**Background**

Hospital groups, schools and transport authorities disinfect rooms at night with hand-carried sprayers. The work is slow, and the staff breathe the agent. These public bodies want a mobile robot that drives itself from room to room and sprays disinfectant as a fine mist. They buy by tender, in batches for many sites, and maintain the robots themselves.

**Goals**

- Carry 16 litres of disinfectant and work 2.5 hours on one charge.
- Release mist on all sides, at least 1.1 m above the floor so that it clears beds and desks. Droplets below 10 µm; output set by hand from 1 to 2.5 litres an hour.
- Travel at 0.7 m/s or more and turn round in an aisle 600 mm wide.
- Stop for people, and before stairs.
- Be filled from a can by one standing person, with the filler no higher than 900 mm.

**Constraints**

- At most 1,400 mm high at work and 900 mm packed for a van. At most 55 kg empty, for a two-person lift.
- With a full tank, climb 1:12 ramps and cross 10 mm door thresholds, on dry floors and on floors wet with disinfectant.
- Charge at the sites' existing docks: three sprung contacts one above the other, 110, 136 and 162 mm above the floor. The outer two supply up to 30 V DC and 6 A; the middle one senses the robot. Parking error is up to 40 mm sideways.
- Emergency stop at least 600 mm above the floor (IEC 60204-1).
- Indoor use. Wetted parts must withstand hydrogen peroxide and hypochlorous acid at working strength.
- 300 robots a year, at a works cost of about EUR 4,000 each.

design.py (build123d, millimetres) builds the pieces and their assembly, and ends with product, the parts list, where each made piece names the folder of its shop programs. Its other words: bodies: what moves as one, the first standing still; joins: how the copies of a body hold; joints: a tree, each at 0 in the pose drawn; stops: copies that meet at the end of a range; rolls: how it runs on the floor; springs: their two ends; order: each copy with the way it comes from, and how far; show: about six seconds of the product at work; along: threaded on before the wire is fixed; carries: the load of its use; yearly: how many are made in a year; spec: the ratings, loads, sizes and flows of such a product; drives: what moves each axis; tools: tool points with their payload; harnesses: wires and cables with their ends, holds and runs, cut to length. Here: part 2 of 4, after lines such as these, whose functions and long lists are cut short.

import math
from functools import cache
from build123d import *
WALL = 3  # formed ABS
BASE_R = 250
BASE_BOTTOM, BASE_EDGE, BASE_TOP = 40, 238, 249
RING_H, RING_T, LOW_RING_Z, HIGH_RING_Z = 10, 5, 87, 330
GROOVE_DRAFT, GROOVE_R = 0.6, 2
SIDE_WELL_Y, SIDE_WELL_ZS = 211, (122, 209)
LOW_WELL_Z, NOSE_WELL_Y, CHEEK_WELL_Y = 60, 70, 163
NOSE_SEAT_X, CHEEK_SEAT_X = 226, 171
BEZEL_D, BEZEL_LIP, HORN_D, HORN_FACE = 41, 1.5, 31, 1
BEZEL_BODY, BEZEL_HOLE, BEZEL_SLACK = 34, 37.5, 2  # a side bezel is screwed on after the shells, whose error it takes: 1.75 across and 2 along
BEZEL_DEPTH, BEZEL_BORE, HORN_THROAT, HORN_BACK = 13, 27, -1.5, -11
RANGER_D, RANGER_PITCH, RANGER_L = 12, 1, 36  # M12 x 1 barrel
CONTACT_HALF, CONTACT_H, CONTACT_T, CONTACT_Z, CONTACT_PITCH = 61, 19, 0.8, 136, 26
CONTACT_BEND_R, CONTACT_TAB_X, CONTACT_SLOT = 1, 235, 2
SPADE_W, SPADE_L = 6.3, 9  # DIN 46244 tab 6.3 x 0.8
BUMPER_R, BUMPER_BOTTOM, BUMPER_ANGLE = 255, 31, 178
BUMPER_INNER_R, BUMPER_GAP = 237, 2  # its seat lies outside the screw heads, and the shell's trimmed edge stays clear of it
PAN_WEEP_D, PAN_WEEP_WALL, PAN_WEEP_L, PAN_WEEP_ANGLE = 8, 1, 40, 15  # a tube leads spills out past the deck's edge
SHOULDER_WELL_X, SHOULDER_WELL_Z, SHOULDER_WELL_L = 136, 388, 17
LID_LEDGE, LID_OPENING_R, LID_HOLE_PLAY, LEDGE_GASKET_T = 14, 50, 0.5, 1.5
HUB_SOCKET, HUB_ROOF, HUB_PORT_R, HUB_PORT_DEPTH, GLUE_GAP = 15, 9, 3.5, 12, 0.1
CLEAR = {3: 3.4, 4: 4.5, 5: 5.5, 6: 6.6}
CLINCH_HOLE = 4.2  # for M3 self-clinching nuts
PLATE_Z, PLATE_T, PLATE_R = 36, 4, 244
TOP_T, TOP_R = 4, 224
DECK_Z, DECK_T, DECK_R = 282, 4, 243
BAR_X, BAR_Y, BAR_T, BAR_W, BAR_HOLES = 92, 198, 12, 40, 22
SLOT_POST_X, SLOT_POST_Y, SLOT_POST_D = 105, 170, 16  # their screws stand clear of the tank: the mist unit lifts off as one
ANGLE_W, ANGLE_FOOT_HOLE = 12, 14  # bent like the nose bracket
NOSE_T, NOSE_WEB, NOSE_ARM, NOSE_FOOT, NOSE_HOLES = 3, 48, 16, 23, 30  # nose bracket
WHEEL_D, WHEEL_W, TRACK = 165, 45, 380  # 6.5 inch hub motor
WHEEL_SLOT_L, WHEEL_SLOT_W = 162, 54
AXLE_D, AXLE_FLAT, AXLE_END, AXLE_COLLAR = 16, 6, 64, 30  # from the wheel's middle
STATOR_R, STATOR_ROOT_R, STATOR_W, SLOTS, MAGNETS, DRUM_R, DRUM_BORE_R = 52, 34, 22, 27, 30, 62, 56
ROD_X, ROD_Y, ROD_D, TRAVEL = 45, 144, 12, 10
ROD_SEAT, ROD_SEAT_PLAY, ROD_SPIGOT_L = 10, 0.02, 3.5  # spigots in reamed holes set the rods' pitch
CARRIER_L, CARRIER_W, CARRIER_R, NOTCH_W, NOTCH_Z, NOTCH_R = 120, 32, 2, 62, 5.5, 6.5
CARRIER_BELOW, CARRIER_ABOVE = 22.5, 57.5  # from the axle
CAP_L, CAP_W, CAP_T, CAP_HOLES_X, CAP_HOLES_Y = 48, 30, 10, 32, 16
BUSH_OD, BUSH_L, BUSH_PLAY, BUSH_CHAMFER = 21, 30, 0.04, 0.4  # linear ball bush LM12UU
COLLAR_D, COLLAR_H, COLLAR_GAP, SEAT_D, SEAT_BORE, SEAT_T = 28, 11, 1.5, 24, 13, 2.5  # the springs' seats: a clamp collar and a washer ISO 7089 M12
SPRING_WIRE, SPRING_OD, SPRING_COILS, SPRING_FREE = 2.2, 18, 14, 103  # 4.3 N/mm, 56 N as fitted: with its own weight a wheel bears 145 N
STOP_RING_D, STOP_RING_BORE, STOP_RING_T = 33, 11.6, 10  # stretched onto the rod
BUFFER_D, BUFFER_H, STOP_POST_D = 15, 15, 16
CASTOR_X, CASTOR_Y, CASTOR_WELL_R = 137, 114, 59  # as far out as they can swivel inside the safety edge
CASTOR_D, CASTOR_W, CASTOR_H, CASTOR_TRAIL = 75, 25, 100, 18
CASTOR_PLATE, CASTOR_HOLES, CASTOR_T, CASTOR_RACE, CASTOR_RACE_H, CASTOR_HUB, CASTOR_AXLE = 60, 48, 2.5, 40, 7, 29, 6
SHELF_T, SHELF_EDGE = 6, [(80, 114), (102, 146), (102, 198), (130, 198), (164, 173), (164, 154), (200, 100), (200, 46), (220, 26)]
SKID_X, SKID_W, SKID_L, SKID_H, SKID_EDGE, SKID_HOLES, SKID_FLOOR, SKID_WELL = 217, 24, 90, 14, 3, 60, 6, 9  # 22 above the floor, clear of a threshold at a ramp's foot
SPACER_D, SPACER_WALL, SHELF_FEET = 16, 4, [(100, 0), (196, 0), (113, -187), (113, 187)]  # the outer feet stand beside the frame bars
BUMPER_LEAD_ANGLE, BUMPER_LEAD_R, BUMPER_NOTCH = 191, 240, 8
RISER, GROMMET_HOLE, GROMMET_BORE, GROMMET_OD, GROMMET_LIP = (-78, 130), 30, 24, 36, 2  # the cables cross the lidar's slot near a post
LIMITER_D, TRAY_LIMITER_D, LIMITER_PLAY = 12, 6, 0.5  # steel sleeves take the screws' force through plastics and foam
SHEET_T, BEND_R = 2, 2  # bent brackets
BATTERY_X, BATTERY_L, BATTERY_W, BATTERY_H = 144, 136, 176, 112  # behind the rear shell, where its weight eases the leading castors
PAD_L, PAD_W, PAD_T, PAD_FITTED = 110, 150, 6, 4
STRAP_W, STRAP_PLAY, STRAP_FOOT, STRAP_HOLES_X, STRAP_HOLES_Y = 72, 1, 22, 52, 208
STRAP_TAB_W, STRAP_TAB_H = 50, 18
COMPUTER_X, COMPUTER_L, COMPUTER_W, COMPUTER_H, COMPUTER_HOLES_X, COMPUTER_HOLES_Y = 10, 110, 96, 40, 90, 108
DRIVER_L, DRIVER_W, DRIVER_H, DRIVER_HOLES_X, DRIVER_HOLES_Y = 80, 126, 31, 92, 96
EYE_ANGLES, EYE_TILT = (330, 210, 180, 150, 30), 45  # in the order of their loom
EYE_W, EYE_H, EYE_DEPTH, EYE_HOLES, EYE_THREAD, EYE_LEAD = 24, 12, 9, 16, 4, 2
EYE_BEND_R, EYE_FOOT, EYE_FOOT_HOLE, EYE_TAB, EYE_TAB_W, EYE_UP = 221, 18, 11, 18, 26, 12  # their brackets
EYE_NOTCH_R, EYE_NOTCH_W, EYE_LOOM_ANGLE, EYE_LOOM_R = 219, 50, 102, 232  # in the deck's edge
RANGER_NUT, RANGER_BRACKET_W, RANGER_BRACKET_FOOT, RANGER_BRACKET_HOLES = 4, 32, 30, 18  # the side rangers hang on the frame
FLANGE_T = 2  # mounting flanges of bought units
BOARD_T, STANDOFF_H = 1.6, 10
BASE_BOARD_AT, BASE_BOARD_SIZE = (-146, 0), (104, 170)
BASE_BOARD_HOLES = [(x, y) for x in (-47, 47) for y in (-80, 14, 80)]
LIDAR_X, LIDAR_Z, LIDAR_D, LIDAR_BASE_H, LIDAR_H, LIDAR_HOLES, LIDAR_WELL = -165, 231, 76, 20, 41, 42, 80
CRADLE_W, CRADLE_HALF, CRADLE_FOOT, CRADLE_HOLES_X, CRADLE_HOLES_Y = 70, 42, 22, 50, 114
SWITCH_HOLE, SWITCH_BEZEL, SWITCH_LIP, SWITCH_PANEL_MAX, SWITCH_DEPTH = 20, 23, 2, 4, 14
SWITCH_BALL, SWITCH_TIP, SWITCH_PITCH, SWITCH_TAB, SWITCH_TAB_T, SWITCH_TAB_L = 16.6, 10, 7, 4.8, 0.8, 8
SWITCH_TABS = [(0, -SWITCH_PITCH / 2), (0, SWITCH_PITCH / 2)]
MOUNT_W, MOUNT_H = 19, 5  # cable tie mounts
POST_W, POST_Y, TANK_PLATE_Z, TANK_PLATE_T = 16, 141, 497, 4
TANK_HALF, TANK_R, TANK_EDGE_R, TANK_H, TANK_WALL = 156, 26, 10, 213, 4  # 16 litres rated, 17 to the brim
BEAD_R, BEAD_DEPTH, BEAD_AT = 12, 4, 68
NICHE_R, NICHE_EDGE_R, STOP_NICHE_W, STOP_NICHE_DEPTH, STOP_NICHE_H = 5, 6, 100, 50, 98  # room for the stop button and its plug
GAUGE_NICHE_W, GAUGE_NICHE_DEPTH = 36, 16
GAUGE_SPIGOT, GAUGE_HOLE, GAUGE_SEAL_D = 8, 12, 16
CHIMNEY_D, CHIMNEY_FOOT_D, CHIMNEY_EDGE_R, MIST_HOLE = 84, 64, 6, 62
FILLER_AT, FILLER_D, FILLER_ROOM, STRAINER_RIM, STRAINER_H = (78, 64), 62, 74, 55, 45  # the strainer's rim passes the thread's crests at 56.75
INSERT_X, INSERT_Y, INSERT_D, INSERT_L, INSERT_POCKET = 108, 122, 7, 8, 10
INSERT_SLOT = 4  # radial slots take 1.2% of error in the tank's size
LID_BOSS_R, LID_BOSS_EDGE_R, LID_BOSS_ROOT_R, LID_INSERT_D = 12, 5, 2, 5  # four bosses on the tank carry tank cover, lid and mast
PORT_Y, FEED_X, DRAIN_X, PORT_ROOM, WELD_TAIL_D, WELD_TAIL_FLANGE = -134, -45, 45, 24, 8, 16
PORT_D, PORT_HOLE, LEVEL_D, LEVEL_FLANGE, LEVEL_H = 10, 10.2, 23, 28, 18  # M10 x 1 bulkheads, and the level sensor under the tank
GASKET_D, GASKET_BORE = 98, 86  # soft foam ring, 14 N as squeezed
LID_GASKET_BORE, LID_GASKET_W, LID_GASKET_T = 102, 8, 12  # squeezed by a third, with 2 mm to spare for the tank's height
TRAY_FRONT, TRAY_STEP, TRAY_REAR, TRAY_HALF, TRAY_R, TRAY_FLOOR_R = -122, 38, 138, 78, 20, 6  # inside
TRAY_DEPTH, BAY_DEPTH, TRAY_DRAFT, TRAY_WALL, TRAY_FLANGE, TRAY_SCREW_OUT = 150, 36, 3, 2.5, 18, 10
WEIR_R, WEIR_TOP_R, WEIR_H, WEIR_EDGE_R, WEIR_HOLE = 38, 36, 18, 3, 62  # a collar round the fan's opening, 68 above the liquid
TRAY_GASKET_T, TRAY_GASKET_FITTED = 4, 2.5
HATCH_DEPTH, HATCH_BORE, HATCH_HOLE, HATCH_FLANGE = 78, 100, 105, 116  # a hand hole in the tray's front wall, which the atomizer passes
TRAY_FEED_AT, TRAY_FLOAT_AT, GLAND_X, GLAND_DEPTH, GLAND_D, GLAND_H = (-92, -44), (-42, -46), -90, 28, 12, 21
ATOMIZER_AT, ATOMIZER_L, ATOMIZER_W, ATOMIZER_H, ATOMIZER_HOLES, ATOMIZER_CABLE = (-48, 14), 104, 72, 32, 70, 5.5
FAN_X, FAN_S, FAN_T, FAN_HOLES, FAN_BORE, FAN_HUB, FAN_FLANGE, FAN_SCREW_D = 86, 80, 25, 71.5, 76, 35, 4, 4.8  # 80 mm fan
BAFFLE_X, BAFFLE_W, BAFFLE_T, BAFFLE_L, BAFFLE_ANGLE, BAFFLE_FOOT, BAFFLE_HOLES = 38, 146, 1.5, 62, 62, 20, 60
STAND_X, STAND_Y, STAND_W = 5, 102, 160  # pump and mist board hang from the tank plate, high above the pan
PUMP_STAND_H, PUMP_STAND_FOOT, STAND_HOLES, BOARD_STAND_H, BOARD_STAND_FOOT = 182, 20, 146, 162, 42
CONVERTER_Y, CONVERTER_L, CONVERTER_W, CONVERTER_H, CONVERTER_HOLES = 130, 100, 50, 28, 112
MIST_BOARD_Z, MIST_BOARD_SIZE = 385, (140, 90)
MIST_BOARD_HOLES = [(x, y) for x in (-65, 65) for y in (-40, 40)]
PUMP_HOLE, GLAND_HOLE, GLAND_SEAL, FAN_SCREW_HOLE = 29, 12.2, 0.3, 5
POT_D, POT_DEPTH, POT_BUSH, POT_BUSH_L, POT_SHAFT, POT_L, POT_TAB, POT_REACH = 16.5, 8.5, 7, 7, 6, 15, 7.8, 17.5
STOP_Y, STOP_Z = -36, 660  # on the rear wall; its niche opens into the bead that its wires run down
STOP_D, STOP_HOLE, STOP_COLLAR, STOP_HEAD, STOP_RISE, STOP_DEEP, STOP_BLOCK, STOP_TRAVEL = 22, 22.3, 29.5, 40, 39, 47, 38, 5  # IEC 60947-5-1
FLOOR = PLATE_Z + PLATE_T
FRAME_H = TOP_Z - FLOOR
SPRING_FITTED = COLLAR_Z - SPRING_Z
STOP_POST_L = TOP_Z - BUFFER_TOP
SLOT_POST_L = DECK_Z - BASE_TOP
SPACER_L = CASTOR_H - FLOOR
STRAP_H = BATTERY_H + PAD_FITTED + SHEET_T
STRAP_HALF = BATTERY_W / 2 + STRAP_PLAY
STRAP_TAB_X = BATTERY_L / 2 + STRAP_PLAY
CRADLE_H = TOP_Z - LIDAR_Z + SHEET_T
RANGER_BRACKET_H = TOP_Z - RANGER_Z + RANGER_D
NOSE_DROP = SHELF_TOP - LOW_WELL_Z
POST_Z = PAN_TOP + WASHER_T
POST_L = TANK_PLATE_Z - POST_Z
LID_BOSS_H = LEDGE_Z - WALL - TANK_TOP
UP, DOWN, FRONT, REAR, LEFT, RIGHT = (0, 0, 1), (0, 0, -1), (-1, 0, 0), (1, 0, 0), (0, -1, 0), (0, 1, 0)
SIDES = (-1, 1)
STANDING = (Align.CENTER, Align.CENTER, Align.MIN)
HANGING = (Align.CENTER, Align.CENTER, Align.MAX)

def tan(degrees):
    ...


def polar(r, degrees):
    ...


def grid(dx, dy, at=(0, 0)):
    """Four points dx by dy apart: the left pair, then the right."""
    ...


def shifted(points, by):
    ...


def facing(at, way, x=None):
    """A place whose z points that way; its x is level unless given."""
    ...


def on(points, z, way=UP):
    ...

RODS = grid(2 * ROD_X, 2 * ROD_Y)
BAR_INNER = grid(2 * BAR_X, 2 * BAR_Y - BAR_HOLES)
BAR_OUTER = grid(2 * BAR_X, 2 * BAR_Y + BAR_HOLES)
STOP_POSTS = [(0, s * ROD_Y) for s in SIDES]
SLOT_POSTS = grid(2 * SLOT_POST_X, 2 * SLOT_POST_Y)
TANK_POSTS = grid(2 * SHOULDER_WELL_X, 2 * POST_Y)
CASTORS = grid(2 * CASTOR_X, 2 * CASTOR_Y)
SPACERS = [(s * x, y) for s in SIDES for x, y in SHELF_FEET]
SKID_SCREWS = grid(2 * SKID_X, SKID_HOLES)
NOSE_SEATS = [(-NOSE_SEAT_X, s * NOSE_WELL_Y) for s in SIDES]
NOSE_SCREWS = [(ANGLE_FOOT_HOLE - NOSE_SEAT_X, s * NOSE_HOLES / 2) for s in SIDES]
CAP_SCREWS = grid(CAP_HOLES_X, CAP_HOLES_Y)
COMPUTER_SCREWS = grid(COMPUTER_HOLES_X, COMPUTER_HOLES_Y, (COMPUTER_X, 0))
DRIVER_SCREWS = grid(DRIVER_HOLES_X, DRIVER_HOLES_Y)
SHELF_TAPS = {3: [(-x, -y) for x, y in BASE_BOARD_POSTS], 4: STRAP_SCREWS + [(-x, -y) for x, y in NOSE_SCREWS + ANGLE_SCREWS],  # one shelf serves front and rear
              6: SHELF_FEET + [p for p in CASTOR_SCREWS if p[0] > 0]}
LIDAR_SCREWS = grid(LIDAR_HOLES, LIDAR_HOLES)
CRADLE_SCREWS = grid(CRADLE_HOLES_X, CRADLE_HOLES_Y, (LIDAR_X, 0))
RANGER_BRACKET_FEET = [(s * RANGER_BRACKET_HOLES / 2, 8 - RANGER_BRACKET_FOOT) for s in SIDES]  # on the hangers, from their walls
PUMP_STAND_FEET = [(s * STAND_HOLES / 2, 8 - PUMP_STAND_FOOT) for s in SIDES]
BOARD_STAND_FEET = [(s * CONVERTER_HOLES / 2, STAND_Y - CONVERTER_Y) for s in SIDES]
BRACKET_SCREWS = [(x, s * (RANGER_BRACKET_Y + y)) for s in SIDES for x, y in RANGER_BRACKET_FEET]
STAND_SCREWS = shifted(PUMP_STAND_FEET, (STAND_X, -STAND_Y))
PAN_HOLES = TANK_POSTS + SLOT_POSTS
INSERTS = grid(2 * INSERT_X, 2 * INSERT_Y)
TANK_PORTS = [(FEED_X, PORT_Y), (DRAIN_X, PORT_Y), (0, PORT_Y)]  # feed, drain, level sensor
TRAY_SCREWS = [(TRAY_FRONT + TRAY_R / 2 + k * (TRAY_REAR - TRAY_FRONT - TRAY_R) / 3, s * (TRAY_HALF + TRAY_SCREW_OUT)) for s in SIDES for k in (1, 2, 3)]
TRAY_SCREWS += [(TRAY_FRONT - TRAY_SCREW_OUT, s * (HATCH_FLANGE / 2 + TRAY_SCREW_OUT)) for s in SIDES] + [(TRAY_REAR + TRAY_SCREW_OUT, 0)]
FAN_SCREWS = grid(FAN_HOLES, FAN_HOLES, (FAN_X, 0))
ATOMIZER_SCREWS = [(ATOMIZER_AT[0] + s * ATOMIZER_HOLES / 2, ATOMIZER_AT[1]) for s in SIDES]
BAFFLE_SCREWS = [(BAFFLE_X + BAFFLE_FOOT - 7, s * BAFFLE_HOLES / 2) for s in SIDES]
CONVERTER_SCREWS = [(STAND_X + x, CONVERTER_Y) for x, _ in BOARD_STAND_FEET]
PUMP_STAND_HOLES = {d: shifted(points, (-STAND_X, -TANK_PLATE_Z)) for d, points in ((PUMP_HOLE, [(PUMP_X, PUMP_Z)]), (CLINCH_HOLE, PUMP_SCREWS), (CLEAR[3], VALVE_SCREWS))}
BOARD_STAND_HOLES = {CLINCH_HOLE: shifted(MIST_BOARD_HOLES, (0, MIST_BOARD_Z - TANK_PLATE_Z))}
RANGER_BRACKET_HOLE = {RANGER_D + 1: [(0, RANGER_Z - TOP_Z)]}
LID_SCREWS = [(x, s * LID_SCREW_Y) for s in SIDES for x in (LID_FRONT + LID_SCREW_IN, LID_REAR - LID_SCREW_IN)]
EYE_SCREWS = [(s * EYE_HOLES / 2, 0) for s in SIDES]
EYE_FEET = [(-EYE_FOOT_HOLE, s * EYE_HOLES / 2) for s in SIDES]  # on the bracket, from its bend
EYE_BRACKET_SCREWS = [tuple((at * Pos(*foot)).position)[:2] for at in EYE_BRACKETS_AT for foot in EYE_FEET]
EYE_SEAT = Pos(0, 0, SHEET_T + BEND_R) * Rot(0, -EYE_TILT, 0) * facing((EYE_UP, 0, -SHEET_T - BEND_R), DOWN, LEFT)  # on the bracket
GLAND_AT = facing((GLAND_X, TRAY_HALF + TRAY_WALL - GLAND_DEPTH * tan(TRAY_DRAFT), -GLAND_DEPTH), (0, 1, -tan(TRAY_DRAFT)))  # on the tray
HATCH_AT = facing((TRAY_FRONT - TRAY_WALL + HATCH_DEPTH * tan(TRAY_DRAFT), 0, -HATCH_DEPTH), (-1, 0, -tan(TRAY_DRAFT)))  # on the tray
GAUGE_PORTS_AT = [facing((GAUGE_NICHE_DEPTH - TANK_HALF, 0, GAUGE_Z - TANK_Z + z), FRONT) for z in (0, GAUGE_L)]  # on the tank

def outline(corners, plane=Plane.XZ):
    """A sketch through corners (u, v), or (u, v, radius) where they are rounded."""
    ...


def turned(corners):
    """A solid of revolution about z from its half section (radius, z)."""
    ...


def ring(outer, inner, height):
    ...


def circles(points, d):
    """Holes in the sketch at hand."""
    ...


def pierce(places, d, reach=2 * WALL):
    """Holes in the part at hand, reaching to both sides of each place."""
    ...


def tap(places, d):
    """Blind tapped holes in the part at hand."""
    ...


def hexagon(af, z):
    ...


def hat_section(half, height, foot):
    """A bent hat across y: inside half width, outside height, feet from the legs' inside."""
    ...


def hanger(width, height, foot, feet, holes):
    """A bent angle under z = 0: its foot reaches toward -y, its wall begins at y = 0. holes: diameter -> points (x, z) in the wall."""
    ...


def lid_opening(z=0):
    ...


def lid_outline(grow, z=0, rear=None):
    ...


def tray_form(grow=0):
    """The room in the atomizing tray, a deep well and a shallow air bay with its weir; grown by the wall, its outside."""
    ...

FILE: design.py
def make_ranger_bezel():
    return turned([(BEZEL_BORE / 2, -BEZEL_DEPTH), (BEZEL_BODY / 2, -BEZEL_DEPTH), (BEZEL_BODY / 2, 0), (BEZEL_D / 2, 0), (BEZEL_D / 2, BEZEL_LIP - 0.5),
                   (BEZEL_D / 2 - 0.5, BEZEL_LIP), (HORN_D / 2 + 0.3, BEZEL_LIP), (HORN_D / 2, BEZEL_LIP - 0.3), (HORN_D / 2, HORN_BACK), (BEZEL_BORE / 2, HORN_BACK)])


def make_ranger_horn():
    r = HORN_D / 2 - GLUE_GAP
    return turned([(RANGER_D / 2, HORN_BACK), (r - 0.5, HORN_BACK), (r, HORN_BACK + 0.5), (r, HORN_FACE), (r - 1, HORN_FACE), (RANGER_D / 2, HORN_THROAT)])


def make_charging_contact():
    """A strip rolled to the base, about the robot's axis; its ends turn in through the shell, one as a spade."""
    with BuildPart() as contact:
        with BuildSketch():
            for grow, mode in ((CONTACT_T, Mode.ADD), (0, Mode.SUBTRACT)):
                with BuildSketch(mode=mode) as side:
                    Circle(BASE_R + grow)
                    with Locations((SPADE_L - CONTACT_TAB_X, 0)):
                        Rectangle(BASE_R, 2 * (CONTACT_HALF - CONTACT_T + grow), align=(Align.MAX, Align.CENTER), mode=Mode.INTERSECT)
                    fillet(side.vertices().group_by(Axis.X)[0], CONTACT_BEND_R + grow)
        extrude(amount=CONTACT_H / 2, both=True)
        with BuildSketch(Plane.YZ.offset(-CONTACT_TAB_X)):
            Rectangle(3 * CONTACT_HALF, 2 * CONTACT_H)
            with Locations((CONTACT_HALF, 0)):
                Rectangle(4 * CONTACT_T, SPADE_W, mode=Mode.SUBTRACT)
        extrude(amount=2 * SPADE_L, mode=Mode.SUBTRACT)
    return contact.part


# ---- Frame
def make_bottom_plate():
    with BuildPart() as plate:
        with BuildSketch():
            Circle(PLATE_R)
            with GridLocations(0, TRACK, 1, 2):
                RectangleRounded(WHEEL_SLOT_L, WHEEL_SLOT_W, 6, mode=Mode.SUBTRACT)
            with PolarLocations(PLATE_R, 1, BUMPER_LEAD_ANGLE):
                SlotCenterToCenter(2 * (PLATE_R - BUMPER_LEAD_R), BUMPER_NOTCH, mode=Mode.SUBTRACT)
            circles(CASTORS, 2 * CASTOR_WELL_R)
            circles(RODS, ROD_SEAT)
            circles(BAR_INNER + BAR_OUTER + SPACERS, CLEAR[6])
            circles(DRIVER_SCREWS, 3)
            circles(SKID_SCREWS, 4)
        extrude(amount=PLATE_T)
    return plate.part


def make_top_plate():
    with BuildPart() as plate:
        with BuildSketch():
            Circle(TOP_R)
            circles([(LIDAR_X, 0)], LIDAR_WELL)
            circles([RISER], GROMMET_HOLE)
            circles(RODS, ROD_SEAT)
            circles(BAR_INNER + STOP_POSTS + SLOT_POSTS, CLEAR[6])
            circles(CRADLE_SCREWS + BRACKET_SCREWS, 4)
            circles(COMPUTER_SCREWS, 3)
        extrude(amount=TOP_T)
    return plate.part


def make_deck():
    with BuildPart() as deck:
        with BuildSketch():
            Circle(DECK_R)
            circles([RISER], GROMMET_HOLE)
            circles(PAN_HOLES, CLEAR[6])
            circles(EYE_BRACKET_SCREWS, 3)
            with Locations(*[Rot(0, 0, a) * Pos(DECK_R, 0) for a in (*EYE_ANGLES, EYE_LOOM_ANGLE)]):
                RectangleRounded(2 * (DECK_R - EYE_NOTCH_R), EYE_NOTCH_W, 6, mode=Mode.SUBTRACT)
        extrude(amount=DECK_T)
    return deck.part


def make_castor_shelf():
    corners = [(x, -y, 8) for x, y in SHELF_EDGE] + [(x, y, 8) for x, y in reversed(SHELF_EDGE)]
    with BuildPart() as shelf:
        with BuildSketch():
            add(outline(corners, Plane.XY))
            for d, points in SHELF_TAPS.items():
                circles(points, d)
        extrude(amount=SHELF_T)
    return shelf.part


def make_shelf_spacer():
    return ring(SPACER_D, SPACER_D - 2 * SPACER_WALL, SPACER_L)


def make_skid():
    """Hangs under the bottom plate's rim and catches the robot when it tips; its screws' heads lie deep."""
    holes = [(0, s * SKID_HOLES / 2) for s in SIDES]
    with BuildPart() as skid:
        Box(SKID_W, SKID_L, SKID_H, align=HANGING)
        chamfer(skid.edges().group_by(Axis.Z)[0], SKID_EDGE)
        pierce(on(holes, -SKID_H), SKID_WELL, SKID_H - SKID_FLOOR)
        pierce(on(holes, 0), CLEAR[4], SKID_H)
    return skid.part


def make_frame_bar():
    """Stands between the plates; its outer edge (+y) takes the shell's screws."""
    with BuildPart() as bar:
        Box(BAR_T, BAR_W, FRAME_H, align=STANDING)
        tap(on([(0, s * BAR_HOLES / 2) for s in SIDES], 0, DOWN) + on([(0, -BAR_HOLES / 2)], FRAME_H), 6)
        pierce([facing((0, SIDE_WELL_Y - BAR_Y, z - FLOOR), REAR) for z in SIDE_WELL_ZS], 4, BAR_T)
    return bar.part


def shelf_hook():
    """The section of a bracket that lies on the front shelf and hangs down to the shell's low screws."""
    t = NOSE_T
    return outline([(0, -NOSE_DROP), (t, -NOSE_DROP), (t, 0, t), (NOSE_FOOT, 0), (NOSE_FOOT, t), (0, t, 2 * t)])


def make_shell_angle():
    """Its round end takes a cheek screw of the shell, beside the castor's swing."""
    eye = facing((0, 0, -NOSE_DROP), REAR)
    with BuildPart() as angle:
        extrude(shelf_hook(), amount=ANGLE_W / 2, both=True)
        with Locations(eye):
            Cylinder(ANGLE_W / 2, NOSE_T, align=STANDING)
        pierce([(ANGLE_FOOT_HOLE, 0, 0)], CLEAR[4])
        pierce([eye], 4)
    return angle.part


def make_nose_bracket():
    """Hangs from the front shelf ahead of the castors; its arms take the shell's two nose screws."""
    t, low = NOSE_T, -NOSE_DROP
    with BuildPart() as bracket:
        extrude(shelf_hook(), amount=NOSE_WEB / 2, both=True)
        with Locations((t / 2, 0, low)):
            Box(t, 2 * NOSE_WELL_Y + NOSE_ARM, NOSE_ARM)
        pierce(on(shifted(NOSE_SCREWS, (NOSE_SEAT_X, 0)), 0), CLEAR[4])
        pierce([facing((0, y, low), REAR) for _, y in NOSE_SEATS], 4)
    return bracket.part


def make_guide_rod():
    with BuildPart() as rod:
        with Locations((0, 0, -ROD_SPIGOT_L)):
            Cylinder((ROD_SEAT - ROD_SEAT_PLAY) / 2, FRAME_H + 2 * ROD_SPIGOT_L, align=STANDING)
        chamfer(rod.edges().filter_by(GeomType.CIRCLE), 0.5)
        Cylinder(ROD_D / 2, FRAME_H, align=STANDING)
        chamfer(rod.edges().filter_by(GeomType.CIRCLE).group_by(SortBy.RADIUS)[-1], 0.2)
        tap(on([(0, 0)], -ROD_SPIGOT_L, DOWN) + on([(0, 0)], FRAME_H + ROD_SPIGOT_L), 6)
    return rod.part


def make_stop_post():
    with BuildPart() as post:
        Cylinder(STOP_POST_D / 2, STOP_POST_L, align=STANDING)
        chamfer(post.edges().filter_by(GeomType.CIRCLE), 0.5)
        tap(on([(0, 0)], 0, DOWN), 4)
        tap(on([(0, 0)], STOP_POST_L), 6)
    return post.part


def make_slot_post():
    with BuildPart() as post:
        Cylinder(SLOT_POST_D / 2, SLOT_POST_L, align=STANDING)
        chamfer(post.edges().filter_by(GeomType.CIRCLE), 0.5)
        Hole(6 / 2)
    return post.part


def make_tank_post():
    with BuildPart() as post:
        Box(POST_W, POST_W, POST_L, align=STANDING)
        tap(on([(0, 0)], 0, DOWN) + on([(0, 0)], POST_L), 6)
        pierce([facing((0, 0, SHOULDER_WELL_Z - POST_Z), RIGHT)], 4, POST_W)
    return post.part


# ---- Suspension
def carrier_section():
    """The carrier seen along the axle: two towers for the bushes, and the axle's bed between them."""
    x, notch = CARRIER_L / 2, NOTCH_W / 2
    side = [(x, -CARRIER_BELOW, CARRIER_R), (x, CARRIER_ABOVE, CARRIER_R), (notch, CARRIER_ABOVE, CARRIER_R), (notch, NOTCH_Z, NOTCH_R)]
    with BuildSketch(Plane.XZ) as sketch:
        add(outline(side + [(-u, v, r) for u, v, r in reversed(side)], Plane.XY))
        with Locations((0, AXLE_D / 2)):
            SlotCenterToCenter(AXLE_D, AXLE_D, rotation=90, mode=Mode.SUBTRACT)
    return sketch.sketch


def make_wheel_carrier():
    with BuildPart() as carrier:
        extrude(carrier_section(), amount=CARRIER_W / 2, both=True)
        with GridLocations(2 * ROD_X, 0, 2, 1):
            Hole(BUSH_OD / 2)
        chamfer(carrier.edges().filter_by(GeomType.CIRCLE).filter_by(lambda e: abs(e.radius - BUSH_OD / 2) < 0.01), BUSH_CHAMFER)
        tap(on(CAP_SCREWS, NOTCH_Z), 5)
    return carrier.part


def make_axle_cap():
    with BuildPart() as cap:
        with BuildSketch():
            Rectangle(CAP_L, CAP_W)
            circles(CAP_SCREWS, CLEAR[5])
        extrude(amount=CAP_T)
    return cap.part


def make_spring():
    return ring(SPRING_OD, SPRING_OD - 2 * SPRING_WIRE, SPRING_FITTED)


def make_stop_ring():
    return ring(STOP_RING_D, STOP_RING_BORE, STOP_RING_T)


# ---- Brackets, pads and boards. Foam and rubber are drawn as cut, before they are squeezed.
def make_battery_strap():
    """A hat over the battery, with a tab down over each end."""
    x, top, low = STRAP_TAB_X, STRAP_H, STRAP_H - STRAP_TAB_H
    tab = [(x, top - SHEET_T, BEND_R), (x, low), (x + SHEET_T, low), (x + SHEET_T, top, BEND_R + SHEET_T)]
    with BuildPart() as strap:
        extrude(hat_section(STRAP_HALF, STRAP_H, STRAP_FOOT), amount=STRAP_W / 2, both=True)
        extrude(outline(tab + [(-c[0], *c[1:]) for c in reversed(tab)]), amount=STRAP_TAB_W / 2, both=True)
        pierce(on(grid(STRAP_HOLES_X, STRAP_HOLES_Y), 0), CLEAR[5])
    return strap.part


def make_battery_pad():
    with BuildPart() as pad:
        with BuildSketch():
            RectangleRounded(PAD_L, PAD_W, 5)
        extrude(amount=PAD_T)
    return pad.part


def make_lidar_cradle():
    with BuildPart() as cradle:
        extrude(hat_section(CRADLE_HALF, CRADLE_H, CRADLE_FOOT), amount=CRADLE_W / 2, both=True)
        pierce(on(grid(CRADLE_HOLES_X, CRADLE_HOLES_Y), 0), CLEAR[4])
        pierce(on(LIDAR_SCREWS, CRADLE_H), CLEAR[3])
    return cradle.part


def make_pump_stand():
    return hanger(STAND_W, PUMP_STAND_H, PUMP_STAND_FOOT, PUMP_STAND_FEET, PUMP_STAND_HOLES)


def make_board_stand():
    return hanger(STAND_W, BOARD_STAND_H, BOARD_STAND_FOOT, BOARD_STAND_FEET, BOARD_STAND_HOLES)


def make_ranger_bracket():
    return hanger(RANGER_BRACKET_W, RANGER_BRACKET_H, RANGER_BRACKET_FOOT, RANGER_BRACKET_FEET, RANGER_BRACKET_HOLE)


def make_floor_sensor_bracket():
    """Its foot lies under the deck; its tab rises through a notch and aims the sensor."""
    with BuildPart() as bracket:
        with BuildSketch(Plane.XZ):
            with BuildLine():
                foot = Line((-EYE_FOOT, SHEET_T), (0, SHEET_T))
                knee = JernArc(foot @ 1, foot % 1, BEND_R, EYE_TILT)
                PolarLine(knee @ 1, EYE_TAB, direction=knee % 1)
                offset(amount=SHEET_T, side=Side.RIGHT)
            make_face()
        extrude(amount=EYE_TAB_W / 2, both=True)
        pierce(on(EYE_FEET, 0) + [EYE_SEAT * Pos(*at) for at in EYE_SCREWS], CLEAR[3], 2 * SHEET_T)
    return bracket.part


def bare_board(size, holes):
    with BuildPart() as board:
        with BuildSketch():
            Rectangle(*size)
            circles(holes, 3.2)
        extrude(amount=BOARD_T)
    return board.part


def make_base_board():
    return bare_board(BASE_BOARD_SIZE, BASE_BOARD_HOLES)


def make_mist_board():
    return bare_board(MIST_BOARD_SIZE, MIST_BOARD_HOLES)


# ---- Wet side
@cache
def tank_form(wall=0):
    with BuildPart() as form:
        with BuildSketch(Plane.XY.offset(wall)):
            RectangleRounded(2 * (TANK_HALF - wall), 2 * (TANK_HALF - wall), TANK_R - wall)
        extrude(amount=TANK_H - 2 * wall)
        fillet(form.edges().filter_by(Axis.Z, reverse=True), TANK_EDGE_R - wall)
        for at, depth, width, height in (((TANK_HALF, STOP_Y, TANK_H), STOP_NICHE_DEPTH, STOP_NICHE_W, STOP_NICHE_H),
                                         ((-TANK_HALF, 0, TANK_H / 2), GAUGE_NICHE_DEPTH, GAUGE_NICHE_W, TANK_H)):
            with BuildPart(mode=Mode.PRIVATE) as niche:
                with Locations(at):
                    Box(2 * (depth + wall), width + 2 * wall, 2 * (height + wall))
                fillet(niche.edges(), NICHE_R + wall)
            add(niche.part, mode=Mode.SUBTRACT)
            fillet(form.edges(Select.NEW), NICHE_EDGE_R - wall)
        Cone(CHIMNEY_FOOT_D / 2 + wall, CHIMNEY_D / 2 + wall, TANK_H, align=STANDING, mode=Mode.SUBTRACT)
        fillet(form.edges(Select.LAST).filter_by(GeomType.CIRCLE), CHIMNEY_EDGE_R - wall)
        top_r, foot_r = LID_BOSS_R - wall * tan(22.5), LID_BOSS_R + LID_BOSS_H + 1.5
        boss = turned([(0, -1), (foot_r, -1), (foot_r, 0), (top_r + LID_BOSS_H, 0, LID_BOSS_ROOT_R + wall), (top_r, LID_BOSS_H, LID_BOSS_EDGE_R - wall), (0, LID_BOSS_H)])
        with Locations(*on(LID_SCREWS, TANK_H - wall)):
            add(boss)
        for d, mouths in ((INSERT_D, on(INSERTS, 0)), (LID_INSERT_D, on(LID_SCREWS, TANK_H + LID_BOSS_H, DOWN))):
            pin = turned([(0, 0), (d / 2 + wall, 0), (d / 2 + wall, INSERT_POCKET + wall, 0.5 + wall), (0, INSERT_POCKET + wall)])
            with Locations(*mouths):
                add(pin, mode=Mode.SUBTRACT)
        out = BEAD_R - BEAD_DEPTH  # beads stiffen the flat walls
        beads = on(grid(2 * BEAD_AT, 2 * (TANK_HALF + out)) + grid(2 * (TANK_HALF + out), 2 * BEAD_AT), 0)
        beads += [facing((-BEAD_AT, -BEAD_AT, TANK_H + out), along) for along in (REAR, RIGHT)] + on([(0, s * BEAD_AT) for s in SIDES], -out, REAR)
        pierce(beads, 2 * (BEAD_R + wall), 2 * TANK_HALF)
    return form.part


def make_tank():
    with BuildPart() as tank:
        add(tank_form())
        add(tank_form(TANK_WALL), mode=Mode.SUBTRACT)
        pierce(on([FILLER_AT], TANK_H), FILLER_D)
        pierce(on(TANK_PORTS[:2], 0), WELD_TAIL_D)
        pierce(GAUGE_PORTS_AT, GAUGE_HOLE)
    return tank.part

def make_tank_plate():
    with BuildPart() as plate:
        with BuildSketch():
            RectangleRounded(2 * TANK_HALF, 2 * TANK_HALF, 14)
            circles([(0, 0)], MIST_HOLE)
            circles(TANK_PORTS, PORT_ROOM)
            circles(TANK_POSTS, CLEAR[6])
            with Locations(*[Pos(x, y) * Rot(0, 0, math.degrees(math.atan2(y, x))) for x, y in INSERTS]):
                SlotCenterToCenter(INSERT_SLOT, CLEAR[6], mode=Mode.SUBTRACT)
            circles(TRAY_SCREWS + CONVERTER_SCREWS + STAND_SCREWS, 4)
            circles(BAFFLE_SCREWS, 3)
        extrude(amount=TANK_PLATE_T)
    return plate.part


def make_tank_pad():
    """Beds the tank's floor, unsqueezed, and centres the chimney's gasket."""
    with BuildPart() as pad:
        with BuildSketch():
            RectangleRounded(2 * TANK_HALF - 4, 2 * TANK_HALF - 4, 14)
            circles([(0, 0)], GASKET_D + 1)
            circles(TANK_PORTS, LEVEL_FLANGE + 1)
            circles(TANK_POSTS, LIMITER_D + 1)
            circles(INSERTS, LIMITER_D + INSERT_SLOT)
        extrude(amount=PAD_FITTED)
    return pad.part


def make_chimney_gasket():
    return ring(GASKET_D, GASKET_BORE, PAD_T)


def make_lid_gasket():
    """A figure of eight between tank and lid: it keeps mist in the chimney, and spills round the filler out of the covers."""
    rings = (((0, 0), LID_GASKET_BORE), (FILLER_AT, FILLER_ROOM))
    with BuildPart() as gasket:
        with BuildSketch() as sketch:
            for at, bore in rings:
                with Locations(at):
                    Circle(bore / 2 + LID_GASKET_W)
            fillet(sketch.vertices().sort_by_distance(Vector(FILLER_AT) / 2)[:2], LID_GASKET_W)
            for at, bore in rings:
                circles([at], bore)
        extrude(amount=LID_GASKET_T)
    return gasket.part


def make_ledge_gasket():
    """Under the lid's rim: what is spilt on the lid runs off at the rear, over the vent's hood and the shoulder's seal."""
    with BuildPart() as gasket:
        with BuildSketch():
            add(lid_outline(0))
            add(lid_opening(), mode=Mode.SUBTRACT)
            circles(LID_SCREWS, LIMITER_D + LIMITER_PLAY)
        extrude(amount=LEDGE_GASKET_T)
    return gasket.part


def make_weep_tube():
    return ring(PAN_WEEP_D, PAN_WEEP_D - 2 * PAN_WEEP_WALL, PAN_WEEP_L)


def tray_flange(opening):
    with BuildSketch() as sketch:
        with Locations(((TRAY_FRONT + TRAY_REAR) / 2, 0)):
            for grow, mode in ((TRAY_FLANGE, Mode.ADD), (opening, Mode.SUBTRACT)):
                RectangleRounded(TRAY_REAR - TRAY_FRONT + 2 * grow, 2 * (TRAY_HALF + grow), TRAY_R + min(grow, TRAY_WALL), mode=mode)
        circles(TRAY_SCREWS, TRAY_LIMITER_D + LIMITER_PLAY)
    return sketch.sketch


def make_tray():
    with BuildPart() as tray:
        add(tray_form(TRAY_WALL))
        extrude(tray_flange(-1), amount=-TRAY_WALL)
        add(tray_form(), mode=Mode.SUBTRACT)
        mouth = tray.faces().sort_by(Axis.Z)[-1].inner_wires().sort_by(SortBy.LENGTH)[-1]
        fillet(mouth.edges(), TRAY_WALL)
        pierce(on([(FAN_X, 0)], WEIR_H - BAY_DEPTH), WEIR_HOLE)
        pierce(on(FAN_SCREWS, -BAY_DEPTH), FAN_SCREW_HOLE)
        pierce(on([TRAY_FEED_AT, TRAY_FLOAT_AT], -TRAY_DEPTH), PORT_HOLE)
        pierce(on(ATOMIZER_SCREWS, -TRAY_DEPTH), CLEAR[4])
        pierce([GLAND_AT], GLAND_HOLE)
        pierce([HATCH_AT], HATCH_HOLE)
    return tray.part


def make_tray_gasket():
    with BuildPart() as gasket:
        extrude(tray_flange(TRAY_WALL), amount=TRAY_GASKET_T)
    return gasket.part


def make_baffle():
    """A curtain across the tray, behind the fountains: it turns the fan's air down over the liquid, and breaks the slosh."""
    with BuildPart() as baffle:
        with BuildSketch(Plane.XZ):
            with BuildLine():
                foot = Line((BAFFLE_X + BAFFLE_FOOT, -BAFFLE_T), (BAFFLE_X, -BAFFLE_T))
                knee = JernArc(foot @ 1, foot % 1, BEND_R, BAFFLE_ANGLE)
                PolarLine(knee @ 1, BAFFLE_L, direction=knee % 1)
                offset(amount=BAFFLE_T, side=Side.RIGHT)
            make_face()
        extrude(amount=BAFFLE_W / 2, both=True)
        pierce(on(BAFFLE_SCREWS, 0), CLEAR[3])
    return baffle.part


# ---- Bought: hub motor, along z with the axle toward -z and its flat toward +y
def make_motor_stator():
    with BuildPart() as stator:
        revolve(outline([(4.5, -AXLE_END), (AXLE_D / 2 - 0.01, -AXLE_END), (AXLE_D / 2 - 0.01, -AXLE_COLLAR), (10, -AXLE_COLLAR), (10, -23), (8.5, -23), (8.5, -10), (11, -10),
                         (11, -2), (28, -2), (28, -STATOR_W / 2), (STATOR_ROOT_R, -STATOR_W / 2), (STATOR_ROOT_R, STATOR_W / 2), (28, STATOR_W / 2), (28, 2), (11, 2),
                         (11, 9), (8.5, 9), (8.5, 18.5), (0, 18.5), (0, -4), (4.5, -4)]), Axis.Z)
        with BuildSketch():  # laminated teeth with their shoes
            with PolarLocations(STATOR_ROOT_R - 1, SLOTS):
                Rectangle(STATOR_R - STATOR_ROOT_R, 4, align=(Align.MIN, Align.CENTER))
            with PolarLocations(STATOR_R - 1.2, SLOTS):
                Rectangle(2, 9.5)
        extrude(amount=STATOR_W / 2, both=True)
        with Locations((0, AXLE_FLAT, -AXLE_END)):
            Box(AXLE_D, AXLE_D, AXLE_END - AXLE_COLLAR, align=(Align.CENTER, Align.MIN, Align.MIN), mode=Mode.SUBTRACT)
    return stator.part


def make_motor_winding():
    with BuildPart() as winding:
        with BuildSketch(*[Plane(facing((*polar(STATOR_ROOT_R + 3, a), 0), (*polar(1, a), 0))) for a in (360 * k / SLOTS for k in range(SLOTS))]):
            RectangleRounded(8.4, STATOR_W + 7, 3)
            Rectangle(4, STATOR_W, mode=Mode.SUBTRACT)
        extrude(amount=12)
    return winding.part


def make_motor_encoder():
    """The ring board with the Hall sensors and the magnetic encoder."""
    return turned([(21, -STATOR_W / 2), (STATOR_ROOT_R, -STATOR_W / 2), (STATOR_ROOT_R, -STATOR_W / 2 - BOARD_T), (21, -STATOR_W / 2 - BOARD_T)])


def make_motor_drum():
    with BuildPart() as drum:
        revolve(outline([(0, 22), (DRUM_R, 22, 3), (DRUM_R, -18), (DRUM_BORE_R, -18), (DRUM_BORE_R, 18), (20, 18), (20, 9), (17.5, 9), (17.5, 19), (14, 19), (14, 19.5), (0, 19.5)]), Axis.Z)
        with PolarLocations(STATOR_R + 0.6, MAGNETS):
            Box(DRUM_BORE_R - STATOR_R, 10, STATOR_W, align=(Align.MIN, Align.CENTER, Align.CENTER))
    return drum.part


def make_motor_cover():
    with BuildPart() as cover:
        revolve(outline([(10.5, -22), (DRUM_R, -22), (DRUM_R, -18), (DRUM_BORE_R, -18), (DRUM_BORE_R, -15), (53, -15), (53, -19), (20, -19), (20, -10), (17.5, -10),
                         (17.5, -20), (14, -20), (14, -20.5), (10.5, -20.5)]), Axis.Z)
        with Locations((0, 0, -22)), PolarLocations(DRUM_R - 3.5, 6):  # screw heads
            Cylinder(3, 1.5, align=HANGING)
    return cover.part


def make_motor_bearing():
    """Sealed ball bearing 6003, 17 x 35 x 10."""
    return turned([(8.53, 0), (11, 0), (11, 0.5), (15, 0.5), (15, 0), (17.5, 0), (17.5, 10), (15, 10), (15, 9.5), (11, 9.5), (11, 10), (8.53, 10)])


def make_tyre():
    r, half = WHEEL_D / 2, WHEEL_W / 2
    with BuildPart() as tyre:
        revolve(outline([(DRUM_R, -half), (r, -half, 9), (r, half, 9), (DRUM_R, half)]), Axis.Z)
        for z in (-9, 7):  # tread grooves
            revolve(outline([(r - 2, z), (r, z), (r, z + 2), (r - 2, z + 2)]), Axis.Z, mode=Mode.SUBTRACT)
    return tyre.part


# ---- Bought: castor, hanging from z = 0 and trailing toward +x
CASTOR_AXIS = facing((CASTOR_TRAIL, 0, CASTOR_D / 2 - CASTOR_H), RIGHT)


def make_castor_plate():
    under = 2 * CASTOR_T + CASTOR_RACE_H + 0.2
    with BuildPart() as plate:
        with BuildSketch():
            RectangleRounded(CASTOR_PLATE, CASTOR_PLATE, 5)
            circles(grid(CASTOR_HOLES, CASTOR_HOLES), 6.2)
        extrude(amount=-CASTOR_T)
        revolve(outline([(0, -CASTOR_T), (14.4, -CASTOR_T), (18.4, -5.6), (4, -5.6), (4, -under), (5.8, -under), (3.6, -under - 1.8), (0, -under - 1.8)]), Axis.Z)  # race and king pin
    return plate.part


def make_castor_fork():
    top = -CASTOR_T - CASTOR_RACE_H
    with BuildPart() as fork:
        with BuildSketch(Plane.YZ):
            with Locations((0, top - CASTOR_H)):
                RectangleRounded(CASTOR_HUB + 2 * CASTOR_T, 2 * CASTOR_H, 5)
                RectangleRounded(CASTOR_HUB, 2 * CASTOR_H - 2 * CASTOR_T, 3, mode=Mode.SUBTRACT)
        extrude(amount=CASTOR_D, both=True)
        toe = CASTOR_D / 2 - CASTOR_H - 8
        extrude(outline([(-CASTOR_RACE / 2, top), (-CASTOR_RACE / 2, top - 8), (CASTOR_TRAIL - 4, toe, 6), (CASTOR_TRAIL + 10, toe, 6), (CASTOR_RACE / 2, top)]), amount=CASTOR_D, both=True, mode=Mode.INTERSECT)
        with Locations((0, 0, top)):
            Cone(CASTOR_RACE / 2, 18.4, CASTOR_RACE_H / 2, align=STANDING)
            Hole(4.1)
        with Locations(CASTOR_AXIS):
            Cylinder(CASTOR_AXLE / 2, CASTOR_HUB + 2 * CASTOR_T)
        for side in SIDES:  # the axle's rivet heads
            with BuildSketch(Plane(CASTOR_AXIS).offset(side * (CASTOR_HUB / 2 + CASTOR_T))):
                Circle(5)
            extrude(amount=side * 1.5)
    return fork.part


def make_castor_wheel():
    hub, rim = CASTOR_HUB / 2 - 0.2, CASTOR_D / 2 - 10
    side = [(CASTOR_AXLE / 2 + 0.1, hub), (7.4, hub), (7.4, 4), (rim, 4), (rim, CASTOR_W / 2), (CASTOR_D / 2, CASTOR_W / 2, 6)]
    with BuildPart() as wheel:
        add(CASTOR_AXIS * turned(side + [(c[0], -c[1], *c[2:]) for c in reversed(side)]))
    return wheel.part


# ---- Bought: small mechanical parts
def make_bush():
    """Linear ball bush, hanging from z = 0; its ball tracks are left out."""
    bore, r = (ROD_D + BUSH_PLAY) / 2, (BUSH_OD - BUSH_PLAY) / 2
    end = [(bore, -0.6), (8.7, -0.6), (8.7, 0), (r - 0.4, 0), (r, -0.4), (r, -3.5), (10, -3.5), (10, -4.8), (r, -4.8)]
    return turned(end + [(u, -BUSH_L - v) for u, v in reversed(end)])


def make_collar():
    """Slit clamp collar with its screw."""
    screw = facing((0, (COLLAR_D + ROD_D) / 4, COLLAR_H / 2), REAR)
    with BuildPart() as collar:
        add(ring(COLLAR_D, ROD_D, COLLAR_H))
        Box(1.5, COLLAR_D, COLLAR_H, align=(Align.CENTER, Align.MIN, Align.MIN), mode=Mode.SUBTRACT)
        with Locations(screw):
            Cylinder(2, ROD_D)
        with Locations(screw * Pos(0, 0, ROD_D / 2)):
            Cylinder(3.7, COLLAR_D, align=STANDING, mode=Mode.SUBTRACT)
            Cylinder(3.5, 4, align=STANDING)
    return collar.part


def make_buffer():
    return turned([(0, -BUFFER_H), (BUFFER_D / 2, -BUFFER_H, 1), (BUFFER_D / 2, 0), (2, 0), (2, 10), (0, 10)])


def make_grommet():
    bore, hole, rim = GROMMET_BORE / 2, GROMMET_HOLE / 2, GROMMET_OD / 2
    return turned([(bore, -GROMMET_LIP, 1), (hole - 1, -GROMMET_LIP), (hole + 1, 0), (hole, 0), (hole, TOP_T), (rim, TOP_T), (rim, TOP_T + GROMMET_LIP, 1), (bore, TOP_T + GROMMET_LIP, 1)])


def make_tie_mount():
    """Self-adhesive; the cable runs along x."""
    with BuildPart() as mount:
        Box(MOUNT_W, MOUNT_W, 2, align=STANDING)
        Box(10, 6, MOUNT_H, align=STANDING)
        with Locations((0, 0, 2)):
            Box(5, 6, 1.6, align=STANDING, mode=Mode.SUBTRACT)
    return mount.part


def make_o_ring(bore, cord):
    with BuildPart() as seal:
        Torus((bore + cord) / 2, cord / 2)
    return seal.part


def shank(d, length):
    return [(0, -length), (0.4 * d, -length), (d / 2, 0.1 * d - length), (d / 2, 0)]


@cache
def make_button_screw(d, length):
    """ISO 7380."""
    head, height, key = {3: (5.7, 1.65, 2), 4: (7.6, 2.2, 2.5), 6: (10.5, 3.3, 4)}[d]
    with BuildPart() as screw:
        with BuildSketch(Plane.XZ):
            with BuildLine():
                Polyline((0.6 * key, height), (0, height), *shank(d, length), (head / 2, 0), (head / 2, 0.15 * height))
                RadiusArc((head / 2, 0.15 * height), (0.6 * key, height), -0.6 * head)
            make_face()
        revolve(axis=Axis.Z)
        extrude(hexagon(key, height), amount=-0.6 * height, mode=Mode.SUBTRACT)
    return screw.part


@cache
def make_cap_screw(d, length):
    """ISO 4762."""
    head, key = {5: (8.5, 4), 6: (10, 5)}[d]
    with BuildPart() as screw:
        revolve(outline([*shank(d, length), (head / 2, 0), (head / 2, d - 0.5), (head / 2 - 0.5, d), (0, d)]), Axis.Z)
        extrude(hexagon(key, d), amount=-0.55 * d, mode=Mode.SUBTRACT)
    return screw.part


def make_tapping_screw(d, length):
    with BuildPart() as screw:
        revolve(outline([(0, -length), (0.1 * d, -length), (d / 2, 0.8 * d - length), (d / 2, 0), (0.95 * d, 0), (0.95 * d, 0.8 * d, 0.4 * d), (0, 0.8 * d)]), Axis.Z)
        with Locations(Pos(0, 0, 0.8 * d), Pos(0, 0, 0.8 * d) * Rot(0, 0, 90)):  # cross recess
            Box(d, 0.2 * d, 0.8 * d, mode=Mode.SUBTRACT)
    return screw.part


def make_standoff(d, length):
    with BuildPart() as standoff:
        extrude(hexagon({3: 5.5, 4: 7}[d], 0), amount=length)
        Cylinder(d / 2, 2 * d, align=HANGING)
        pierce([(0, 0, length)], d, 2.5 * d)
    return standoff.part


def nut(af, d, height):
    with BuildPart() as part:
        extrude(hexagon(af, 0), amount=-height)
        Hole(d / 2)
    return part.part


def make_clinch_nut():
    """Self-clinching nut M3."""
    return turned([(1.5, -0.9), (CLINCH_HOLE / 2, -0.9), (CLINCH_HOLE / 2, 0), (3.15, 0), (3.15, 1.5), (1.5, 1.5)])


def make_insert(d, outer, length):
    return turned([(d / 2, 0), (outer / 2, 0), (outer / 2, -length), (d / 2, -length)])


# ---- Bought: electrics. A socket is (mouth, way out, way along its row, length, width).
DRIVER_SOCKETS = {
    "power": ((-26, -44, DRIVER_H + 2), UP, RIGHT, 16, 8.6), "bus": ((-26, -14, DRIVER_H + 2), UP, RIGHT, 17.7, 6),
    **{f"{name} phases": ((28, s * 8, DRIVER_H + 2), UP, REAR, 12, 6) for name, s in (("left", -1), ("right", 1))},
    **{f"{name} encoder": ((6, s * 14, DRIVER_H + 2), UP, REAR, 16.2, 5) for name, s in (("left", -1), ("right", 1))}}
COMPUTER_SOCKETS = {
    "supply": ((-COMPUTER_L / 2 - 2, 24, 18), FRONT, RIGHT, 15.2, 6), "usb": ((-COMPUTER_L / 2 - 2, -14, 18), FRONT, RIGHT, 12.4, 5),
    "spare usb": ((-20, -COMPUTER_W / 2 - 2, 16), LEFT, REAR, 12.4, 5), "network": ((4, -COMPUTER_W / 2 - 2, 18), LEFT, REAR, 12, 10)}
CONVERTER_SOCKETS = {"out": ((-CONVERTER_L / 2 - 2, 0, -18), FRONT, RIGHT, 10.6, 5.6)}


def sockets(table):
    for mouth, way, row, length, width in table.values():
        with Locations(facing(mouth, way, row)):
            Box(length + 2, width + 2, 4, align=HANGING)
            Box(length, width, 8, align=HANGING, mode=Mode.SUBTRACT)
            Box(0.7 * length, 0.6, 8, align=HANGING)  # its contacts


def make_battery():
    with BuildPart() as battery:
        Box(BATTERY_L, BATTERY_W, BATTERY_H, align=STANDING)
        fillet(battery.edges(), 5)
    return battery.part


def make_computer():
    with BuildPart() as computer:
        with BuildSketch():
            RectangleRounded(COMPUTER_L, COMPUTER_HOLES_Y + 12, 3)
            circles(grid(COMPUTER_HOLES_X, COMPUTER_HOLES_Y), CLEAR[3])
        extrude(amount=FLANGE_T)
        Box(COMPUTER_L, COMPUTER_W, COMPUTER_H, align=STANDING)
        with Locations((0, 0, COMPUTER_H)), GridLocations(0, 8, 1, 11):  # cooling fins
            Box(COMPUTER_L, 5, 14, mode=Mode.SUBTRACT)
        with Locations(facing((28, -COMPUTER_W / 2, 25), LEFT)):  # wireless aerial
            Cylinder(4, 50, align=STANDING)
        sockets(COMPUTER_SOCKETS)
    return computer.part


def make_motor_driver():
    with BuildPart() as driver:
        with BuildSketch():
            with GridLocations(0, DRIVER_HOLES_Y, 1, 2):
                RectangleRounded(DRIVER_HOLES_X + 10, DRIVER_W - DRIVER_HOLES_Y, 3)
            circles(grid(DRIVER_HOLES_X, DRIVER_HOLES_Y), CLEAR[3])
        extrude(amount=FLANGE_T)
        Box(DRIVER_L, DRIVER_W, DRIVER_H, align=STANDING)
        sockets(DRIVER_SOCKETS)
    return driver.part


def make_converter():
    with BuildPart() as converter:
        with BuildSketch():
            RectangleRounded(CONVERTER_HOLES + 12, CONVERTER_W / 2, 4)
            circles([(s * CONVERTER_HOLES / 2, 0) for s in SIDES], CLEAR[4])
        extrude(amount=-FLANGE_T)
        Box(CONVERTER_L, CONVERTER_W, CONVERTER_H, align=HANGING)
        with Locations((0, 0, -CONVERTER_H)), GridLocations(0, 7, 1, 6):  # cooling fins
            Box(CONVERTER_L, 4, 8, mode=Mode.SUBTRACT)
        sockets(CONVERTER_SOCKETS)
    return converter.part


def make_lidar_base():
    with BuildPart() as base:
        Cylinder(LIDAR_D / 2, LIDAR_BASE_H, align=STANDING)
        pierce([(0, 0, LIDAR_BASE_H)], 30.1, 10)
        pierce(on(LIDAR_SCREWS, 0), 3, 6)
    return base.part


def make_lidar_head():
    r, low = LIDAR_D / 2 - 2, LIDAR_BASE_H + 0.5
    with BuildPart() as head:
        revolve(outline([(0, LIDAR_BASE_H - 10), (15, LIDAR_BASE_H - 10), (15, low), (r, low), (r, LIDAR_H, 3), (0, LIDAR_H)]), Axis.Z)
        pierce([facing((-r, s * 11, LIDAR_H - 9), FRONT) for s in SIDES], 9)  # laser and lens
    return head.part


def make_ranger():
    with BuildPart() as ranger:
        Cylinder(RANGER_D / 2, RANGER_L, align=HANGING)
    return ranger.part


def make_floor_sensor():
    """Its back lies on z = 0, and its lead leaves toward +x."""
    with BuildPart() as sensor:
        with BuildSketch():
            RectangleRounded(EYE_W, EYE_H, 1.5)
        extrude(amount=EYE_DEPTH)
        pierce(on(EYE_SCREWS, 0), 3, EYE_THREAD)
        pierce([(s * EYE_HOLES / 4, 0, EYE_DEPTH) for s in SIDES], 6, 0.5)  # laser and lens
    return sensor.part


def make_light_strip(angle):
    """Laid round the base from +y on, by way of the front."""
    with BuildPart() as strip:
        revolve(outline([(BASE_R, 0), (BASE_R, RING_H), (BASE_R - RING_T, RING_H, GROOVE_R), (BASE_R - RING_T, 0, GROOVE_R)], Plane.YZ), Axis.Z, angle)
    return strip.part


def make_safety_edge():
    with BuildPart() as edge:
        start, top = Plane.XZ.rotated((0, 0, 180 - BUMPER_ANGLE / 2)), BASE_BOTTOM - BUMPER_GAP
        revolve(outline([(BUMPER_INNER_R, BUMPER_BOTTOM), (BUMPER_R, BUMPER_BOTTOM, 3), (BUMPER_R, top, 3), (PLATE_R, top),
                         (PLATE_R, PLATE_Z), (BUMPER_INNER_R, PLATE_Z)], start), Axis.Z, BUMPER_ANGLE)
    return edge.part


def make_switch_body():
    r, down = SWITCH_HOLE / 2 - 0.15, (Align.CENTER, Align.CENTER, Align.MAX)
    with BuildPart() as body:
        Cylinder(SWITCH_BEZEL / 2, SWITCH_LIP, align=(Align.CENTER, Align.CENTER, Align.MIN))
        fillet(body.edges().group_by(Axis.Z)[-1], SWITCH_LIP / 2)
        Cylinder(r, SWITCH_DEPTH, align=down)
        with BuildSketch(Plane.XZ):
            for s in (-1, 1):
                with BuildLine():
                    Polyline((s * (r - 1), -WALL), (s * (r + 0.15), -WALL), (s * (r + 0.9), -SWITCH_PANEL_MAX - 0.4), (s * (r - 0.2), -SWITCH_DEPTH + 1), (s * (r - 1), -SWITCH_DEPTH + 1), close=True)
                make_face()
        extrude(amount=2.5, both=True)  # sprung wings, as fitted: their slope grips the hole's back edge
        Sphere(SWITCH_BALL / 2 + 0.2, mode=Mode.SUBTRACT)  # the seat that the rocker tips in
        with Locations(*[(x, y, 0.5 - SWITCH_DEPTH) for x, y in SWITCH_TABS]):
            Box(SWITCH_TAB, SWITCH_TAB_T, SWITCH_TAB_L + 0.5, align=down)
        with Locations(*[Location((x, y, 3 - SWITCH_DEPTH - SWITCH_TAB_L), (90, 0, 0)) for x, y in SWITCH_TABS]):
            Cylinder(SWITCH_TAB / 6, 2, mode=Mode.SUBTRACT)
    return body.part


def make_switch_rocker():
    r, up = SWITCH_BALL / 2, SWITCH_LIP - 0.2
    with BuildPart() as rocker:
        with Locations(Location((0, 0, 0), (SWITCH_TIP, 0, 0))):
            Sphere(r)  # a ball cut to a rocker, so that it tips in its seat without a gap
            with Locations((0, 0, -r / 2)):
                Box(2 * r, 2 * r, r, align=(Align.CENTER, Align.CENTER, Align.MAX), mode=Mode.SUBTRACT)
            for side, align in ((1, Align.MIN), (-1, Align.MAX)):
                with Locations(Location((0, 0, up), (side * SWITCH_TIP, 0, 0))):
                    Box(3 * r, 3 * r, 2 * r, align=(Align.CENTER, align, Align.MIN), mode=Mode.SUBTRACT)
            with Locations(Location((0, 0, up), (SWITCH_TIP, 0, 0))):
                with Locations((0, r / 2, 0)):
                    Box(r / 12, r / 3, 0.4, mode=Mode.SUBTRACT)  # I
            with Locations(Location((0, 0, up), (-SWITCH_TIP, 0, 0))):
                with Locations((0, -r / 2, 0)):
                    Torus(r / 6, r / 24, mode=Mode.SUBTRACT)  # O
    return rocker.part


def make_stop_body():
    return turned([(0, -13), (STOP_D / 2, -13), (STOP_D / 2, 0), (STOP_COLLAR / 2, 0), (STOP_COLLAR / 2, 11, 1.2), (9.15, 11), (9.15, 2), (0, 2)])


def make_stop_head():
    return turned([(0, 2 + STOP_TRAVEL), (9, 2 + STOP_TRAVEL), (9, 20), (STOP_HEAD / 2, 20, 1.5), (STOP_HEAD / 2, STOP_RISE, 9.5), (0, STOP_RISE)])


def make_stop_contacts():
    with BuildPart() as contacts:
        with Locations((0, 0, -13)):
            Box(STOP_COLLAR, STOP_COLLAR, 6, align=HANGING)
            Box(STOP_BLOCK, 10, STOP_DEEP - 13, align=HANGING)
        with Locations((0, 0, 8 - STOP_DEEP)), GridLocations(STOP_BLOCK, 0, 2, 1):  # wire entries
            Box(12, 4.5, 4.5, mode=Mode.SUBTRACT)
    return contacts.part


def make_potentiometer():
    with BuildPart() as body:
        revolve(outline([(0, -POT_DEPTH), (POT_D / 2, -POT_DEPTH, 0.8), (POT_D / 2, 0), (POT_BUSH / 2, 0), (POT_BUSH / 2, POT_BUSH_L),
                         (POT_SHAFT / 2 + 0.06, POT_BUSH_L), (POT_SHAFT / 2 + 0.06, -0.6), (POT_SHAFT + 0.2, -0.6), (POT_SHAFT + 0.2, -1.5), (0, -1.5)]), Axis.Z)
        with Locations((0, 2.5 - POT_REACH / 2, -2.6)):
            Box(14, POT_REACH - 5, 1.4)
        with Locations((0, -POT_REACH / 2, -3.55)), GridLocations(5, 0, 3, 1):  # solder lugs
            Box(2.2, POT_REACH, 0.5)
        with Locations((POT_TAB, 0, 0.5)):  # locating tab
            Box(0.9, 2.4, 2)
    return body.part


def make_potentiometer_shaft():
    with BuildPart() as shaft:
        with Locations((0, 0, POT_L)):
            Cylinder(POT_SHAFT / 2, POT_L + 1.4, align=HANGING)
            Box(1, 2 * POT_SHAFT, 6, align=HANGING, mode=Mode.SUBTRACT)
            with PolarLocations(POT_SHAFT / 2, 18):  # splines
                Box(0.5, 0.4, 6, align=HANGING, mode=Mode.SUBTRACT)
        with Locations((0, 0, -1.4)):  # wiper disc
            Cylinder(POT_SHAFT, 0.7, align=STANDING)
    return shaft.part


# ---- Bought: wet side
def make_atomizer():
    with BuildPart() as block:
        with BuildSketch():
            RectangleRounded(ATOMIZER_L, ATOMIZER_W, 6)
        extrude(amount=ATOMIZER_H)
        with Locations((7, 0, ATOMIZER_H)), GridLocations(28, 34, 3, 2):  # the six ceramic discs
            Cone(8, 11, 3, align=HANGING, mode=Mode.SUBTRACT)
        pierce([(s * ATOMIZER_HOLES / 2, 0, 0) for s in SIDES], 4, 9)
    return block.part


def make_fan_frame():
    with BuildPart() as frame:
        with BuildSketch(Plane.XY, Plane.XY.offset(FAN_T - FAN_FLANGE)):
            RectangleRounded(FAN_S, FAN_S, 3.5)
            circles(grid(FAN_HOLES, FAN_HOLES), 4.3)
        extrude(amount=FAN_FLANGE)
        Cylinder(FAN_S / 2 - 0.2, FAN_T, align=STANDING)
        Hole(FAN_BORE / 2)
        Cylinder(FAN_HUB / 2, 3, align=STANDING)
        Cylinder(4, FAN_T / 2, align=STANDING)  # bearing tube
        with PolarLocations(0, 2, angular_range=180):  # struts
            Box(FAN_BORE + 1, 4, 3, align=STANDING)
    return frame.part
